**Product**
A miniature linear guide rail with two carriages, for builders of 3D printers, laser cutters and small pick-and-place machines. They need one straight, stiff, easy movement in very little height, and a guide that swaps with any other size 12 miniature guide. It is a cheap product, sold on price.

**Must fit**
- Bed: flat, with a locating shoulder up to 2.5 mm high along one side of the rail. The rail is 250 mm long, with its sides 6 mm from the screw row.
- Bed screws: ten M3 socket cap screws, class 12.9, in one row at 25 mm pitch, the outer ones 12.5 mm from the ends. Carriages must pass over the heads.
- Table: mounting face 13 mm above the bed. Each carriage is 27 mm wide, with four M3 threads, 20 mm across by 15 mm along, and at least 3 mm of full thread.
- The table locates against one carriage side with a shoulder up to 4 mm deep.

**Targets**
- Static load on each carriage: 3.5 kN down, up or sideways, or 20 N m in roll, one at a time.
- Life: 10,000 km at 500 N on each carriage.
- Play: 0.01 mm at most.
- Drag of an unloaded carriage: under 2 N. The belt drive can spare about 50 N for friction at working load.
- Travel: at least 160 mm with the carriages together and both fully on the rail.
- Mass: 260 g at most, complete.

**Use and environment**
- Indoors, -10 to 60 °C, with fine dust settling on the rail.
- Carriages can be slid off the rail and back without losing parts.
- Oil can be renewed without dismantling.
- The machine limits the travel and holds position.

**Volume**
50,000 sets a year. Processes and suppliers are open.

# The design

**What the brief really asks**

The hard cases are lift, side load and roll on a single carriage, inside 13 mm of height. The 0.01 mm of play and the light belt drive decide the kind of bearing.

**Decisions**

1. **A profiled rail with rolling balls.** Plain sliding pads would be cheaper, but at 500 N and a friction of 0.15 they drag 75 N, and the drive can spare 50 N. A bushing on a round shaft rolls easily but turns about the shaft, so it takes no roll moment. A second shaft would need a second row of bed screws.

2. **One ball row a side, in Gothic arches.** Each groove is two arcs with offset centres. A ball can touch rail and block at 45° on either diagonal, so the same two rows take load down, up and sideways. Four rows would also do it, but would double the circuits from four to eight, with their bores, turns and guides. A cheap product can't pay for that.

3. **Balls of 2.381 mm (3/32 inch), arc radius 0.53 of the ball.**
   - The block's raceway is 20.1 mm long at full depth and holds eight balls a row, or seven when the circuit's free room gathers there. A block 2.4 mm shorter would load only seven, enough for the static loads but perhaps for only 9,100 km.
   - At 3.5 kN each contact of eight balls a row bears 3500 / (16 × cos 45°) = 309 N. By ISO 14728-2 these arches take 4890 N, or 4280 N with seven balls a row.
   - Balls of 2 mm would bear about 4310 N in the same raceway (10 × 2² against 8 × 2.381²), but last only about 11,900 × (10 / 8)² × (2 / 2.381)^5.4 = 7,300 km, and so need a longer carriage.
   - Balls of 3.175 mm would need return bores of about 3.4 mm, leaving only 0.4 mm under the table threads.
   - Roll: the rows are 12.3 mm apart, so 20 N m puts 1630 N on a row that can take 2450 N, or 2140 N with seven balls.

4. **A rail 8 mm high.** A 10 mm rail would add 12 × 2 × 250 mm³ of steel, or 47 g, and break the mass limit. It would also thin the block's roof. Counterbores of 6 × 4.5 mm sink the M3 heads 1.5 mm below the top.

5. **A wire to keep the balls in.** Off the rail, nothing else closes the open side of the loaded row. A 0.4 mm spring wire stands in front of it, leaving gaps of 2.03 mm above and below, less than a ball. On the rail the wire runs in a channel 0.9 mm wide at the groove's root, touching neither rail nor balls. The channel's floor is half round, because lifting loads bend the rail's upper lips about it. It stays 1 mm from the counterbores.

6. **A block that holds race, return bore and threads.**
   - The 2.6 mm return bore lies 4.6 mm outboard of the loaded row.
   - The table holes end 0.8 mm above it, with flat bottoms. A 118° drill point would cut that wall to 0.24 mm.
   - The steel is 16MnCr5, carburised at the raceways. Through-hardened bearing steel would leave the small threads and thin walls brittle.
   - The last 2 mm of each raceway fall away at 0.7°, so balls take up load gently.

7. **A turn made of two mouldings.** A closed 180° channel can't be pulled from a mould in one piece. The return cap forms the outside of the turn, and a small inner guide the inside. The channel is 2.7 mm, 0.16 mm a side over the ball. A scoop on the cap reaches into the rail's groove and lifts the balls out. Both caps are the same piece, since the flow reverses with the carriage.

8. **25 balls in a circuit.** The path is 2 × (24.1 + π × 2.3) = 62.7 mm and the balls take 59.5 mm. Balls in a turn use a little more path than their diameter, so about one ball's room is left and the train isn't packed tight.

9. **A lip seal on a steel plate.** The lip is 0.25 mm thick and overlaps the rail by 0.08 mm, enough to scrape dust without much drag. The 0.46 mm plate carries the screw heads and shuts the wire's ends in. Oil enters through an opening in the seal and runs along grooves in the cap's mating face to both turns.

10. **Only steel touches the table.** Caps and seals stand 0.4 mm below the block's lands and 0.3 mm inside its sides.

**Making**

- **Rail, 50,000 a year, 100Cr6:** sawn from bar, milled, broached, hardened, ground on the faces and lapped in the raceways. At this volume a drawn profile with form-ground arches is the usual route. Our shop has no draw bench and no wheel for these arches, so broaches cut the true arcs.
- **Block, 100,000:** sawn from flat bar, drilled from both ends while solid, milled, broached, carburised, ground and lapped. Raised lands keep the ground area small. Half-round run-outs at the raceway roots free the lap.
- **Return cap, 200,000, PA6-GF30:** injection moulded, pulled along the rail, with 0.6° of draft. Thick places are cored from the side the seal hides.
- **Inner guide, 400,000, acetal:** injection moulded and gated at a lug, away from the balls.
- **Retainer wire, 200,000, stainless 301:** four bends on a wire former.
- **Seal plate, 200,000, DC01:** pierced, countersunk, blanked and phosphated, so that rubber bonds.
- **End seal, 200,000, NBR:** compression moulded onto its plate.
- **Bought:** 100 balls a set, in 0.002 mm grades, and eight ISO 7046 M1.6 × 10 screws.

**Assembly**

1. Gauge rail and blocks, and choose the ball grade.
2. Press two inner guides into each cap, and a cap onto each end of the block.
3. Spring both wires into the caps' slots.
4. Lay on the seals and drive four screws with thread lock. Each has 3.3 mm of thread in the block.
5. Grease, then press the balls in past the wires, which bow by 0.35 mm, and push them round. Another grade can go in later with the carriage left whole.
6. Slide both carriages onto the rail. Cones of 3 mm at the groove ends lead in balls and lips.

**Check against the brief**

- **Bed and table faces:** met. The block's underside clears the 2.5 mm bed shoulder by 0.5 mm. Its side land reaches 5.7 mm below the table face, past the 4 mm shoulder. The table threads are tapped 4.25 mm deep, which leaves 3.15 mm full after lead and countersink.
- **3.5 kN down:** met by calculation (4890 N, or 4280 N with seven balls a row).
- **3.5 kN up or sideways:** to be tested. The balls bear it if a sideways load acts level with their rows; at the table face it adds 25 N m of roll, which is too much for them. The brief sets side load and roll one at a time, so the load level with the rows is the one to meet; a table pushed higher up with the full 3.5 kN needs a second, parallel rail to bear the roll. The rail's lips are estimated at 600 MPa at 3920 N. A carriage lifting right over one bed screw can put nearly the whole load on it; a class 12.9 M3 holds 5.03 mm² × 970 MPa = 4.9 kN.
- **20 N m roll:** met at the balls; the bed joint is to be tested. Tipping the rail about its edge pulls 20 N m / 5.6 mm = 3.6 kN on the screws, so the tightening that keeps it seated has to be worked out.
- **10,000 km at 500 N:** to be tested. An estimated dynamic rating of 3.1 kN gives (3100 / 500)³ × 100 = 23,800 km if it holds for 100 km of travel, and 11,900 km if it holds for only 50 km. With seven balls a row, as the free room can leave, the lower figure is 11,900 × (7 / 8)² = 9,100 km, too little. The eighth ball costs 2.4 mm of block, and so 4.8 mm of travel and about 7 g a set. The rating must be worked out for seven balls before release; if it falls short, the block needs room for a ninth, which leaves 171 mm of travel and about 251 g.
- **Play of 0.01 mm:** to be tested. It is 0.006 mm as drawn, but holds only if lapping evens the row spacing to 0.003 mm after hardening.
- **Drag under 2 N:** to be tested; estimated at about 1 N, half of it from the seals. At 500 N, even a high rolling friction of 0.01 adds only 5 N a carriage, so the drive's 50 N is met.
- **Travel:** met, 250 − 2 × 37.1 = 175.8 mm.
- **Mass:** met, about 244 g: rail 164 g, carriages 40 g each.
- **-10 to 60 °C:** met by the choice of materials, good for -20 to 80 °C.
- **Carriages off the rail:** to be tested. The gaps beside the wire are smaller than a ball, but the wire is thin and a light push can force a ball past it. The 2.4 mm of block for the eighth ball makes the wire bend more easily still. If balls escape, the wire must be thicker and its slots wider.
- **Oil without dismantling:** met. It may be needed about every 100 km.
- **Dust:** to be tested. The ends are sealed, but the 0.4 mm gap beside the rail is open below, and dust can pass under the lip in the open counterbores. Side seals and counterbore plugs aren't in the model yet, and must be added if dust gets in.
- **Price:** not shown. Suppliers are open, so drawn and form-ground rails and blocks must be quoted against broached ones.

Two more trade-offs remain. The broach that straddles the rail is an unusual tool and needs a trial before the process is fixed. The M1.6 end screws pass within 0.4 mm of the table threads; M2 would leave 0.2 mm.

design.py (build123d, millimetres) builds the pieces and their assembly, and ends with product, the parts list, where each made piece names the folder of its shop programs.

FILE: design.py
"""Miniature profile rail guide, size 12: one rail and two short carriages on recirculating balls.

The rail runs along y. All pieces but guide, wire, ball and screw count z from the rail's underside.
"""
from math import cos, pi, radians, sin, sqrt, tan

from build123d import *


# Rail; the bed's face is that of size 12 miniature guides, for M3 cap screws
# A maker of this number cold-draws rail and block, and grinds their raceways with a form wheel. Without a draw bench
# or such a wheel, they are milled, and the arches broached to their true arcs, hardened and lapped
RAIL_W, RAIL_H, RAIL_L = 12, 8, 250
RAIL_CHAMFER = 0.4
BOLT_N, BOLT_PITCH = 10, 25
BOLT_D, CBORE_D, CBORE_DEPTH, CBORE_CHAMFER = 3.5, 6, 4.5, 0.1
ROOT_W, ROOT_X = 0.9, 4  # channel for the retainer wire at the groove's root
ENTRY_D = 3  # lead-in for balls and lips at each end of a groove

# Ball circuits
BALL_D, BALL_N = 2.381, 25  # 3/32 inch; one ball's room is left free in each circuit
ROW_X, ROW_Z = 6.15, 5.9  # centre of the loaded row
ARCH_R, BALL_PLAY = 0.53 * BALL_D, 0.001  # Gothic arch at 45 degrees; the play is set by ball grade
ARCH_OFFSET = (ARCH_R - BALL_D / 2 - BALL_PLAY) / sqrt(2)
TURN_R, TURN_D, RETURN_D = 2.3, 2.7, 2.6
TURN_X, RETURN_X, TURN_L = ROW_X + TURN_R, ROW_X + 2 * TURN_R, pi * TURN_R
STATIC_N = 3920  # one carriage, down, up or sideways; by ISO 14728-2, eight balls a row bear 4890 N in these arches

# Block; the table's face is that of size 12 short carriages
# Carburised at the raceways instead of through-hardened bearing steel, so its fine threads stay tough
BLOCK_W, BLOCK_L, BLOCK_TOP, BLOCK_BOTTOM = 27, 24.1, 13, 3  # long enough to load eight balls a row
BLOCK_CHAMFER = 0.4  # clears the root of the table's shoulder
RECESS_W, RECESS_DEPTH = 12, 0.3
SIDE_GROOVE_Z, SIDE_GROOVE_W, SIDE_GROOVE_DEPTH = 7, 0.6, 0.25  # run-out under the reference face
CHANNEL_W, CHANNEL_TOP, CHANNEL_R = 12.8, 8.4, 0.8
TABLE_X, TABLE_Y, TABLE_CSK = 20, 15, 3.2
TABLE_D, TABLE_PITCH, TABLE_CORE, TABLE_DEPTH = 3, 0.5, 2.5, 3.5  # M3, with the standard's depth of full thread
TABLE_THREAD = TABLE_DEPTH + 1.5 * TABLE_PITCH  # with the tap's lead
TABLE_DRILL = TABLE_THREAD + 1.5 * TABLE_PITCH  # flat-bottomed, to keep a wall over the return bore
RELIEF_W, RELIEF_X = 0.8, 7.6  # half-round run-out for the lap at the raceway's root
CROWN_L, CROWN_ANGLE = 2, 0.7  # each end of a raceway falls away, so that the balls take up their load gently
MOUTH_D = 2.9  # lead-in of raceways and return bores
SEAT_D, SEAT_DEPTH = 3, 0.8  # takes the cap's boss
SCREW_X, SCREW_Z = 7.3, 10.3
SCREW_D, SCREW_PITCH, SCREW_CORE, SCREW_THREAD, SCREW_DRILL = 1.6, 0.35, 1.25, 4.7, 5.3  # M1.6
DRILL_POINT = 118

# Return cap and inner guide
CAP_W, CAP_T, CAP_TOP, CAP_BOTTOM = 26.4, 4.8, 12.6, 3.1
CAP_CORNER, CAP_FOOT_R, DRAFT = 1.3, 0.5, 0.6
NOTCH_W, NOTCH_H, NOTCH_DEPTH = 0.6, 1.4, 0.6  # in each side, at the mating face
SCOOP_R = 0.9
NOSE_X, NOSE_W, NOSE_DEPTH = 4.75, 0.5, 1.2  # the scoop's blunt nose lies in the wire channel, behind the balls
PRESS, LEAD_IN = 0.06, 0.2  # of the cap's bosses in the block and the guide's lugs in the cap
BOSS_D, BOSS_H, SCREW_CLEAR = SEAT_D + PRESS, 0.6, 1.8
OIL_D, OIL_Z = 2, 10.5
OIL_GROOVE_W, OIL_GROOVE_DEPTH = 0.6, 0.4
CORE_OUTS = [(3.7, 10.5, 3.2, 2), (10.7, 9.9, 2.6, 2.8)]  # x, z, width, height
CORE_OUT_DEPTH, CORE_OUT_R, CORE_OUT_FLOOR_R = 3.5, 0.7, 0.4
GUIDE_R, GUIDE_H, LUG_DEPTH, LUG_ROOM = 1.25, 3.8, 1.4, 0.1
GATE_ROOM_W, GATE_ROOM_H, GATE_ROOM_DEPTH = 1, 0.45, 0.7  # in the cap, for the guide's gate mark, either way up

# Retainer wire
WIRE_D, WIRE_R, WIRE_TAIL = 0.4, 0.8, 2.2
WIRE_X, WIRE_HOOK_X, WIRE_SLOT, WIRE_SLOT_DEPTH = 4.5, 7.2, 0.5, 0.8
WIRE_Y = BLOCK_L / 2 + CAP_T - WIRE_SLOT_DEPTH / 2

# End seal: rubber of 60 Shore A, bonded to a steel plate that takes the screws
SEAL_T, SEAL_CORNER_R = 1.3, 1
PLATE_T, PLATE_INSET, PLATE_GAP, PLATE_R, PLATE_CSK = 0.46, 0.4, 1, 0.5, 2.4
LIP_PRESS, LIP_T, LIP_ROOT = 0.08, 0.25, 0.6  # overlap with the rail, thickness, and gap to the rail at the cap
LIP_FREE, LIP_GROOVE = 0.45, 0.7  # the groove that frees the lip: its depth, and its far wall's gap to the rail
TAB_T, TAB_PLAY = 0.4, 0.05
WINDOW_W, WINDOW_H, WINDOW_Z = 2.2, 2.2, 10.6
PIP_X, PIP_D, PIP_H = 11.2, 1.5, 0.4

# End screw, ISO 7046; tightened to 0.08 N m
HEAD_D, HEAD_RIM, HEAD_SEAT_D = 3, 0.3, 3.2
HEAD_H = HEAD_RIM + (HEAD_D - SCREW_D) / 2
SCREW_L = 10

# Where the carriages stand
FRONT_Y, REAR_Y = -58.8, 1
CARRIAGE_L = BLOCK_L + 2 * (CAP_T + SEAL_T + PIP_H)
SIDES = (-1, 1)


def pair(x, z):
    return [(side * x, z) for side in SIDES]


def point_length(d):
    return d / 2 / tan(radians(DRILL_POINT / 2))


def end_faces(length):
    return [Rot(Z=turn) * Plane.XZ.offset(length / 2).location for turn in (0, 180)]


def arch_centres(facing):
    """Centres of the two arcs of the right-hand groove, which opens toward facing * x."""
    return [(ROW_X + facing * ARCH_OFFSET, ROW_Z + s * ARCH_OFFSET) for s in SIDES]


def gothic_grooves(facing):
    with BuildSketch() as grooves:
        for centre, mode in zip(arch_centres(facing), (Mode.ADD, Mode.INTERSECT)):
            with Locations(centre):
                Circle(ARCH_R, mode=mode)
        mirror(about=Plane.YZ)
    return grooves.sketch


def tapped_hole(d, core, thread, drill, point=0):
    """A blind thread with its core hole and drill point, if any, from z = 0 down."""
    with BuildPart() as hole:
        with BuildSketch(Plane.XZ):
            Polygon((0, 0), (0, -drill - point), (core / 2, -drill), (core / 2, -thread),
                    (d / 2, -thread), (d / 2, 0), align=None)
        revolve(axis=Axis.Z)
    return hole.part


def make_rail():
    with BuildPart() as rail:
        Box(RAIL_W, RAIL_L, RAIL_H, align=(Align.CENTER, Align.CENTER, Align.MIN))
        chamfer(rail.edges(), RAIL_CHAMFER)
        with BuildSketch(Plane.XZ):
            add(gothic_grooves(1))
            with Locations(*pair(ROW_X, ROW_Z)):
                SlotOverall(2 * (ROW_X - ROOT_X), ROOT_W)
        extrude(amount=RAIL_L / 2, both=True, mode=Mode.SUBTRACT)
        with Locations((0, 0, RAIL_H)), GridLocations(0, BOLT_PITCH, 1, BOLT_N):
            CounterBoreHole(BOLT_D / 2, CBORE_D / 2, CBORE_DEPTH)
            CounterSinkHole(BOLT_D / 2, CBORE_D / 2 + CBORE_CHAMFER, counter_sink_angle=90)
        with Locations(*end_faces(RAIL_L)), Locations(*pair(ROW_X, ROW_Z)):
            CounterSinkHole(BALL_D / 4, ENTRY_D / 2, BALL_D, counter_sink_angle=90)
    return rail.part


def make_block():
    table_hole = tapped_hole(TABLE_D, TABLE_CORE, TABLE_THREAD, TABLE_DRILL)
    screw_hole = tapped_hole(SCREW_D, SCREW_CORE, SCREW_THREAD, SCREW_DRILL, point_length(SCREW_CORE))
    with BuildPart() as block:
        with BuildSketch(Plane.XZ) as section:
            with Locations((0, (BLOCK_TOP + BLOCK_BOTTOM) / 2)):
                Rectangle(BLOCK_W, BLOCK_TOP - BLOCK_BOTTOM)
            chamfer(section.vertices(), BLOCK_CHAMFER)
            RectangleRounded(CHANNEL_W, 2 * CHANNEL_TOP, CHANNEL_R, mode=Mode.SUBTRACT)
            add(gothic_grooves(-1), mode=Mode.SUBTRACT)
            with Locations((0, ROW_Z)):
                SlotOverall(2 * RELIEF_X, RELIEF_W, mode=Mode.SUBTRACT)
            with Locations((0, BLOCK_TOP)):
                Rectangle(RECESS_W, 2 * RECESS_DEPTH, mode=Mode.SUBTRACT)
            with Locations(*pair(BLOCK_W / 2, SIDE_GROOVE_Z)):
                Rectangle(2 * SIDE_GROOVE_DEPTH, SIDE_GROOVE_W, mode=Mode.SUBTRACT)
        extrude(amount=BLOCK_L / 2, both=True)
        with Locations((0, 0, BLOCK_TOP)), GridLocations(TABLE_X, TABLE_Y, 2, 2):
            add(table_hole, mode=Mode.SUBTRACT)
            CounterSinkHole(TABLE_CORE / 2, TABLE_CSK / 2, TABLE_THREAD, counter_sink_angle=90)
        for start in end_faces(BLOCK_L - 2 * CROWN_L):
            for arch in gothic_grooves(-1).faces():
                askew = Rot(Y=CROWN_ANGLE if arch.center().X > 0 else -CROWN_ANGLE)
                extrude(start * arch, 2 * CROWN_L, dir=Plane(start * askew).z_dir, mode=Mode.SUBTRACT)
        with Locations(*end_faces(BLOCK_L)):
            with Locations(*pair(RETURN_X, ROW_Z)):
                CounterSinkHole(RETURN_D / 2, MOUTH_D / 2, BLOCK_L / 2, counter_sink_angle=90)
            with Locations(*pair(ROW_X, ROW_Z)):
                CounterSinkHole(BALL_D / 4, MOUTH_D / 2, BALL_D, counter_sink_angle=90)
            with Locations(*pair(SCREW_X, SCREW_Z)):
                Hole(SEAT_D / 2, SEAT_DEPTH)
                add(screw_hole, mode=Mode.SUBTRACT)
    return block.part


def cap_outline():
    with BuildSketch() as outline:
        with Locations((0, (CAP_TOP + CAP_BOTTOM) / 2)):
            Rectangle(CAP_W, CAP_TOP - CAP_BOTTOM)
        chamfer(outline.vertices().group_by(Axis.Y)[-1], CAP_CORNER)
        fillet(outline.vertices().group_by(Axis.Y)[0], CAP_FOOT_R)
    return outline.sketch


def cap_opening():
    """The cap's room for the rail, with a scoop standing into each groove."""
    with BuildSketch() as opening:
        RectangleRounded(CHANNEL_W, 2 * CHANNEL_TOP, CHANNEL_R)
        with Locations(*pair(TURN_X, ROW_Z)):
            SlotCenterToCenter(2 * TURN_R, 2 * SCOOP_R, mode=Mode.SUBTRACT)
    return opening.sketch


def ball_turn():
    """One turn of the cap with the pocket of its guide, about the turn's axis."""
    with BuildPart() as turn:
        with BuildSketch(Plane.XZ):
            SlotCenterToCenter(2 * TURN_R, TURN_D)
            split(bisect_by=Plane.YZ, keep=Keep.BOTTOM)
        revolve(axis=Axis.Z, revolution_arc=180)
        with BuildSketch(Plane.XZ):
            Rectangle(2 * GUIDE_R - PRESS, GUIDE_H - PRESS)
        extrude(amount=LUG_DEPTH + LUG_ROOM)
        with BuildSketch(Plane.XZ):
            Rectangle(GATE_ROOM_W, GUIDE_H + 2 * GATE_ROOM_H)
        extrude(amount=GATE_ROOM_DEPTH)
    return turn.part


def cap_pockets():
    """What is sunk into the cap under the seal: core-outs, and slots for the retainers' hooks"""
    outer = Plane.XZ.offset(CAP_T)
    with BuildPart() as pockets:
        with BuildSketch(outer):
            for x, z, w, h in CORE_OUTS:
                with Locations(*pair(x, z)):
                    RectangleRounded(w, h, CORE_OUT_R)
        extrude(amount=-CORE_OUT_DEPTH, taper=DRAFT)
        fillet(pockets.edges().group_by(Axis.Y)[-1], CORE_OUT_FLOOR_R)
        with BuildSketch(outer):
            with BuildLine():
                FilletPolyline((WIRE_X, ROW_Z), (WIRE_HOOK_X, ROW_Z), (WIRE_HOOK_X, CAP_BOTTOM), radius=WIRE_R)
                offset(amount=WIRE_SLOT / 2)
            make_face()
            mirror(about=Plane.YZ)
        extrude(amount=-WIRE_SLOT_DEPTH)
        # The slot's floor follows the wire's bend round the back of the nose
        bend_r = WIRE_X + WIRE_R - NOSE_X
        with BuildSketch(Plane.XY.offset(ROW_Z)):
            with Locations((WIRE_X + WIRE_R, WIRE_SLOT_DEPTH + bend_r - CAP_T)):
                Rectangle(WIRE_R, WIRE_R, align=Align.MAX)
                Circle(bend_r, mode=Mode.SUBTRACT)
            mirror(about=Plane.YZ)
        extrude(amount=WIRE_SLOT / 2, both=True)
    return pockets.part


def make_cap():
    """The mating face lies at y = 0, the seal's face at y = -CAP_T."""
    turn, pockets = ball_turn(), cap_pockets()
    with BuildPart() as cap:
        with BuildSketch(Plane.XZ):
            add(cap_outline())
        extrude(amount=CAP_T, taper=DRAFT)
        with BuildSketch(Plane.XZ):
            add(cap_opening())
        extrude(amount=CAP_T, taper=DRAFT, mode=Mode.SUBTRACT)
        with BuildSketch(Plane.XZ.offset(NOSE_DEPTH)), Locations(*pair((NOSE_X + ROW_X) / 2, ROW_Z)):
            Rectangle(ROW_X - NOSE_X, NOSE_W)
        extrude(amount=CAP_T - NOSE_DEPTH)
        with Locations(*[(side * TURN_X, 0, ROW_Z) for side in SIDES]):
            add(turn, mode=Mode.SUBTRACT)
        # Oil groove, from the oil hole under each boss to the return bores
        with BuildSketch(Plane.XZ):
            under_boss = SCREW_Z - (BOSS_D + OIL_GROOVE_W) / 2
            with Locations((SCREW_X / 2, SCREW_Z)):
                Rectangle(SCREW_X, OIL_GROOVE_W)
            with Locations(((SCREW_X + RETURN_X) / 2, under_boss)):
                SlotCenterToCenter(RETURN_X - SCREW_X, OIL_GROOVE_W)
            with Locations((RETURN_X, (under_boss + ROW_Z) / 2)):
                Rectangle(OIL_GROOVE_W, under_boss - ROW_Z)
            with Locations((SCREW_X, SCREW_Z)):
                Circle(BOSS_D / 2 + OIL_GROOVE_W)
                with Locations((0, OIL_GROOVE_W / 2)):
                    Rectangle(2 * BOSS_D, BOSS_D, align=(Align.CENTER, Align.MIN), mode=Mode.SUBTRACT)
                Circle(BOSS_D / 2, mode=Mode.SUBTRACT)
            mirror(about=Plane.YZ)
        extrude(amount=OIL_GROOVE_DEPTH, mode=Mode.SUBTRACT)
        with BuildSketch(Plane.XZ), Locations(*pair(CAP_W / 2, SCREW_Z)):
            Rectangle(2 * NOTCH_W, NOTCH_H)
        extrude(amount=NOTCH_DEPTH, mode=Mode.SUBTRACT)
        with BuildSketch(Plane.XZ), Locations(*pair(SCREW_X, SCREW_Z)):
            Circle(BOSS_D / 2)
        extrude(amount=-BOSS_H)
        chamfer(cap.edges().group_by(Axis.Y)[-1], LEAD_IN)
        with Locations(Plane.XZ.offset(CAP_T)):
            with Locations(*pair(SCREW_X, SCREW_Z)):
                Hole(SCREW_CLEAR / 2)
            with Locations((0, OIL_Z)):
                Hole(OIL_D / 2)
        add(pockets, mode=Mode.SUBTRACT)
    return cap.part


def make_guide():
    """Half a spool, the inside of a turn, between two lugs that are pressed into the cap"""
    with BuildPart() as guide:
        with BuildSketch(Plane.XZ):
            Rectangle(2 * GUIDE_R, GUIDE_H)
        extrude(amount=LUG_DEPTH)
        chamfer(guide.edges().group_by(Axis.Y)[0], LEAD_IN)
        with BuildSketch(Plane.XZ), Locations((TURN_R, 0)):
            Circle(TURN_D / 2)
        revolve(axis=Axis.Z, mode=Mode.SUBTRACT)
    return guide.part


def make_retainer():
    """The span lies on the y axis; each end turns out toward +x, then down"""
    reach = WIRE_HOOK_X - WIRE_X
    with BuildPart() as retainer:
        with BuildLine() as path:
            FilletPolyline((reach, -WIRE_Y, -WIRE_TAIL), (reach, -WIRE_Y, 0), (0, -WIRE_Y, 0),
                           (0, WIRE_Y, 0), (reach, WIRE_Y, 0), (reach, WIRE_Y, -WIRE_TAIL), radius=WIRE_R)
        with BuildSketch(Plane((reach, -WIRE_Y, -WIRE_TAIL))):
            Circle(WIRE_D / 2)
        sweep(path=path.wire())
    return retainer.part


def rail_outline(gap):
    """The rail's top and sides, at a distance."""
    with BuildSketch() as outline:
        Rectangle(RAIL_W + 2 * gap, 2 * (RAIL_H + gap))
        chamfer(outline.vertices(), RAIL_CHAMFER + gap * (2 - sqrt(2)))
    return outline.sketch


def lip_cone(depth, gap, tip_gap):
    """Follows the rail's top, sides and grooves, and narrows from a depth in the seal to its outer face."""
    sections = [(Plane.XZ.offset(depth), gap), (Plane.XZ.offset(SEAL_T), tip_gap)]
    with BuildPart() as cone:
        for plane, distance in sections:
            with BuildSketch(plane):
                add(rail_outline(distance))
        loft(ruled=True)
        for side in SIDES:
            for plane, distance in sections:
                with BuildSketch(plane), Locations((side * TURN_X, ROW_Z)):
                    SlotCenterToCenter(2 * TURN_R, BALL_D - 2 * distance)
            loft(ruled=True, mode=Mode.SUBTRACT)
    return cone.part


def plate_outline():
    with BuildSketch() as outline:
        with Locations((0, (CAP_TOP + CAP_BOTTOM) / 2)):
            Rectangle(CAP_W - 2 * PLATE_INSET, CAP_TOP - CAP_BOTTOM - 2 * PLATE_INSET)
        chamfer(outline.vertices().group_by(Axis.Y)[-1], CAP_CORNER)
        add(rail_outline(PLATE_GAP), mode=Mode.SUBTRACT)
    return outline.sketch


def make_plate():
    """The seal's core. Its back lies on the cap at y = 0, and shuts the retainers' hooks in"""
    with BuildPart() as plate:
        with BuildSketch(Plane.XZ) as blank:
            add(plate_outline())
            fillet(blank.vertices(), PLATE_R)
        extrude(amount=PLATE_T)
        with Locations(Plane.XZ.offset(PLATE_T)):
            with Locations(*pair(SCREW_X, SCREW_Z)):
                CounterSinkHole(SCREW_CLEAR / 2, PLATE_CSK / 2, counter_sink_angle=90)
            with Locations((0, WINDOW_Z)):
                Hole(OIL_D / 2)
    return plate.part


def make_seal():
    """Its back lies on the cap at y = 0. The lip leans outward, and scrapes the rail with its square tip."""
    face, floor = Plane.XZ.offset(SEAL_T), SEAL_T - LIP_FREE
    floor_gap = LIP_ROOT - (LIP_ROOT + LIP_PRESS) * floor / SEAL_T
    under_lip, over_lip = lip_cone(0, LIP_ROOT, -LIP_PRESS), lip_cone(floor, floor_gap + LIP_T, LIP_T - LIP_PRESS)
    core = make_plate()
    with BuildPart() as groove:
        with BuildSketch(face):
            add(rail_outline(LIP_GROOVE))
        extrude(amount=-LIP_FREE)
        add(over_lip, mode=Mode.SUBTRACT)
    with BuildPart() as seal:
        with BuildSketch(Plane.XZ) as outline:
            add(cap_outline())
            fillet(outline.vertices().filter_by_position(Axis.Y, SCREW_Z, CAP_TOP), SEAL_CORNER_R)
            with Locations((0, WINDOW_Z)):
                Rectangle(WINDOW_W, WINDOW_H, mode=Mode.SUBTRACT)
            with Locations(*pair(SCREW_X, SCREW_Z)):
                Circle(HEAD_SEAT_D / 2, mode=Mode.SUBTRACT)
        extrude(amount=SEAL_T)
        add([core, under_lip, groove.part], mode=Mode.SUBTRACT)
        # A tab shuts each wire channel without rubbing in it
        tab_from, tab_to = ROOT_X + TAB_PLAY, ROW_X - BALL_D / 2 + LIP_T / 2
        with BuildSketch(face):
            with Locations(*pair(tab_to, ROW_Z)):
                SlotOverall(2 * (tab_to - tab_from), ROOT_W - 2 * TAB_PLAY)
            Rectangle(2 * tab_to, 2 * RAIL_H, mode=Mode.INTERSECT)
        extrude(amount=-TAB_T)
        with BuildSketch(face), Locations(*pair(PIP_X, SCREW_Z)):
            Circle(PIP_D / 2)
        extrude(amount=PIP_H)
        fillet(seal.edges().group_by(Axis.Y)[0], PIP_H / 2)
    return seal.part


def make_screw():
    """Countersunk head with a cross recess; its top lies at z = 0."""
    with BuildPart() as screw:
        with BuildSketch(Plane.XZ):
            Polygon((0, 0), (0, -SCREW_L), (SCREW_D / 2, -SCREW_L), (SCREW_D / 2, -HEAD_H),
                    (HEAD_D / 2, -HEAD_RIM), (HEAD_D / 2, 0), align=None)
        revolve(axis=Axis.Z)
        with BuildSketch():
            Rectangle(SCREW_D, SCREW_D / 4)
            Rectangle(SCREW_D / 4, SCREW_D)
        extrude(amount=-HEAD_H / 2, mode=Mode.SUBTRACT)
    return screw.part


def make_ball():
    with BuildPart() as ball:
        Sphere(BALL_D / 2)
    return ball.part


def on_circuit(run):
    """A ball's centre in the right-hand circuit, so far on from the middle of the loaded row."""
    laps, run = divmod(run + BLOCK_L / 2, BLOCK_L + TURN_L)
    way, angle = (-1) ** laps, max(run - BLOCK_L, 0) / TURN_R
    y = min(run, BLOCK_L) - BLOCK_L / 2 + TURN_R * sin(angle)
    return Vector(TURN_X - way * TURN_R * cos(angle), way * y, ROW_Z)


if __name__ == "__main__":
    rail, block, cap, guide, seal = make_rail(), make_block(), make_cap(), make_guide(), make_seal()
    retainer, plate, screw, ball = make_retainer(), make_plate(), make_screw(), make_ball()
    runs = [i * 2 * (BLOCK_L + TURN_L) / BALL_N for i in range(BALL_N)]
    carriages = [Pos(Y=FRONT_Y), Pos(Y=REAR_Y)]
    halves = [carriage * Rot(Z=turn) for carriage in carriages for turn in (0, 180)]
    ends = [half * Pos(Y=-BLOCK_L / 2) for half in halves]
    head_y = -(CAP_T + PLATE_T + (HEAD_D - PLATE_CSK) / 2 + HEAD_RIM)

    assembly = Compound(children=[
        Location() * rail,  # Rail-1
        *[carriage * block for carriage in carriages],  # Block
        *[end * cap for end in ends],  # Return cap
        *[end * Pos(s * TURN_X, 0, ROW_Z) * guide for end in ends for s in SIDES],  # Inner guide
        *[half * Pos(on_circuit(run)) * ball for half in halves for run in runs],  # Ball
        *[half * Pos(WIRE_X, 0, ROW_Z) * retainer for half in halves],  # Retainer wire
        *[end * Pos(Y=-CAP_T) * plate for end in ends],  # Seal plate
        *[end * Pos(Y=-CAP_T) * seal for end in ends],  # End seal
        *[end * Pos(s * SCREW_X, head_y, SCREW_Z) * Rot(X=90) * screw for end in ends for s in SIDES],  # End screw, thread lock
    ])

    def copies(name, each, index):
        """The copies of a piece in one carriage, or at one end or side, if each has so many."""
        return [f"{name}-{index * each + i + 1}" for i in range(each)]

    def put(names, way, travel=12):
        return {"put": names, "from": way, "travel": travel}

    def feed_balls(h):
        """The balls of one circuit are pressed in past its wire, and pushed on round the circuit."""
        bends = [start + TURN_L * k / 6 for start in (BLOCK_L / 2, 1.5 * BLOCK_L + TURN_L) for k in range(7)]
        steps = []
        for name, run in zip(copies("Ball", BALL_N, h), runs):
            way = [on_circuit(r) for r in sorted({0, run, *bends}, reverse=True) if r <= run]
            way += [way[-1] - (BALL_D / 2, 0, 0), way[-1] - (BALL_D / 2, 0, ROW_Z)]
            steps.append({"put": [name], "path": [(b - a).rotate(Axis.Z, 180 * h) for a, b in zip(way, way[1:])]})
        return steps[::-1]

    def carriage_steps(c):
        """The carriage is screwed up complete, and then filled with balls of the grade that suits its rail."""
        its_ends = list(zip((2 * c, 2 * c + 1), SIDES))
        caps = [{"group": f"cap {e + 1}", "steps": [
            {"put": copies("Return cap", 1, e)}, put(copies("Inner guide", 2, e), [0, -way, 0])]} for e, way in its_ends]
        seals = [{"group": f"seal {e + 1}", "steps": [
            {"put": copies("Seal plate", 1, e)}, put(copies("End seal", 1, e), [0, way, 0])]} for e, way in its_ends]
        return [*caps, *seals, put(copies("Block", 1, c), [0, 0, 1]),
                *[put([f"@cap {e + 1}"], [0, way, 0]) for e, way in its_ends],
                # The wire is bowed so that its hooks pass over the caps and spring into their slots
                *[put(copies("Retainer wire", 1, e), [way, 0, 0], 4) for e, way in its_ends],
                *[put([f"@seal {e + 1}"], [0, way, 0]) for e, way in its_ends],
                *[put(copies("End screw, thread lock", 2, e), [0, way, 0]) for e, way in its_ends],
                *feed_balls(2 * c), *feed_balls(2 * c + 1)]

    def raceway_limits(facing):
        """Both arches. Their spacing is gauged for the ball grade, and varies by 0.003 at most along a piece."""
        reach = (BALL_D / 2 + BALL_PLAY) / sqrt(2)
        return [{"at": [x, 0, z], "size": [-0.015, 0.015], "position": 0.02, "ra": 0.2}
                for x, z in pair(ROW_X - facing * reach, ROW_Z - reach)]

    in_carriage = {"Block": 1, "Return cap": 2, "Inner guide": 4, "Ball": 2 * BALL_N, "Retainer wire": 2,
                   "Seal plate": 2, "End seal": 2, "End screw, thread lock": 4}
    last_y = (RAIL_L - CARRIAGE_L) / 2  # a carriage's middle when it is flush with the rail's end
    front_range = [-last_y - FRONT_Y, last_y - CARRIAGE_L - FRONT_Y]
    rear_range = [-last_y + CARRIAGE_L - REAR_Y, last_y - REAR_Y]

    product = {
        "name": "Miniature linear guide rail with two carriages",
        "yearly": 50000,
        "pieces": {
            "Rail": {"folder": "rail", "material": "bearing steel 100Cr6", "finish": "bright steel"},
            "Block": {"folder": "block", "material": "case-hardening steel 16MnCr5", "finish": "bright steel"},
            "Return cap": {"folder": "return_cap", "material": "PA6-GF30", "finish": "#22a86e plastic"},
            "Inner guide": {"folder": "inner_guide", "material": "acetal (POM)", "finish": "white plastic"},
            "Retainer wire": {"folder": "retainer_wire", "material": "stainless spring steel 301",
                              "finish": "stainless steel", "flexible": True},
            "Seal plate": {"folder": "seal_plate", "material": "steel DC01", "finish": "blackened steel"},
            "End seal": {"folder": "end_seal", "material": "rubber NBR", "finish": "#c42633 rubber"},
            "Ball": {"bought": f"BALL {BALL_D}"},  # grade 10, in steps of 0.002 over +-0.01 to suit rail and block
            "End screw, thread lock": {
                "bought": f"ISO 7046 countersunk screw M{SCREW_D} x {SCREW_L}", "material": "steel", "finish": "zinc steel",
                "threads": [{"male": True, "d": SCREW_D, "pitch": SCREW_PITCH, "from": [0, 0, -HEAD_H], "to": [0, 0, -SCREW_L]}]},
        },
        "bodies": {"rail": ["Rail-1"],
                   **{body: [copy for name, n in in_carriage.items() for copy in copies(name, n, c)]
                      for c, body in enumerate(("front carriage", "rear carriage"))}},
        "joins": [join for e, cap_copy in enumerate(copies("Return cap", 4, 0)) for join in (
            [cap_copy, *copies("Block", 1, e // 2), "press"],
            *[[name, cap_copy, "press"] for name in copies("Inner guide", 2, e)],
            *[[name, cap_copy, "snap"] for name in copies("Retainer wire", 2, e // 2)],
            [*copies("End seal", 1, e), *copies("Seal plate", 1, e), "overmould"])],
        # The rail has no end stops: each range ends flush with its end, past which the carriage runs off
        "joints": [
            {"name": "front", "type": "slide", "on": "rail", "moves": "front carriage", "at": [0, FRONT_Y, ROW_Z],
             "axis": [0, 1, 0], "range": front_range, "after": {"rear": rear_range[1]}, "comes_out": True},
            {"name": "rear", "type": "slide", "on": "rail", "moves": "rear carriage", "at": [0, REAR_Y, ROW_Z],
             "axis": [0, 1, 0], "range": rear_range, "after": {"front": front_range[0]}, "comes_out": True},
        ],
        "stops": [{"joint": "front", "at": front_range[1], "between": ["End seal-2", "End seal-3"]},
                  {"joint": "rear", "at": rear_range[0], "between": ["End seal-3", "End seal-2"]}],
        "order": [*carriage_steps(0), *carriage_steps(1), put(["Rail-1"], [0, 1, 0], RAIL_L)],
        "show": [{"move": {"rear": 104}, "seconds": 1.2}, {"move": {"front": 125}, "seconds": 1.3},
                 {"move": {"front": -47, "rear": -68}, "seconds": 2}, {"move": {"front": 0, "rear": 0}, "seconds": 1.5}],
        "carries": [{"on": ["Block-1"], "newtons": STATIC_N}, {"on": ["Block-2"], "newtons": STATIC_N}],
        "stands": False, "mounted": ["Rail-1"], "part_of": "linear axis of a 3D printer or small machine",
        "tolerances": {
            "Rail": {"general": "ISO 2768-fH", "datums": [[0, 0, 0], [RAIL_W / 2, 0, RAIL_H / 4]],
                     "features": [{"at": [-RAIL_W / 2, 0, RAIL_H / 4], "place": 0.01, "ra": 0.4},
                                  {"at": [0, 0, RAIL_H], "place": 0.02, "ra": 0.4}, *raceway_limits(1)]},
            "Block": {"general": "ISO 2768-fH",
                      "datums": [[TABLE_X / 2, 0, BLOCK_TOP], [BLOCK_W / 2, 0, SCREW_Z], [0, -BLOCK_L / 2, SCREW_Z]],
                      "features": [{"at": [-BLOCK_W / 2, 0, SCREW_Z], "place": 0.02, "ra": 0.4}, *raceway_limits(-1),
                                   *[{"at": [x, end * (BLOCK_L - SEAT_DEPTH) / 2, z], "d": SEAT_D, "size": "H9", "position": 0.04}
                                     for end in SIDES for x, z in pair(SCREW_X, SCREW_Z)]]},
            "Return cap": {"features": [{"at": [x, BOSS_H / 2, z], "d": BOSS_D, "size": [-0.035, 0.035]}
                                        for x, z in pair(SCREW_X, SCREW_Z)]}},
        "spec": {"size": [BLOCK_W, RAIL_L, BLOCK_TOP], "grams": 244, "celsius": [-20, 80],
                 "mates": [["Block-1", "M3"], ["Block-2", "M3"]],
                 "loads": [{"on": "Block-1", "newtons": STATIC_N, "way": [0, 0, 1]},
                           {"on": "Block-2", "newtons": STATIC_N, "way": [1, 0, 0]}]},
    }
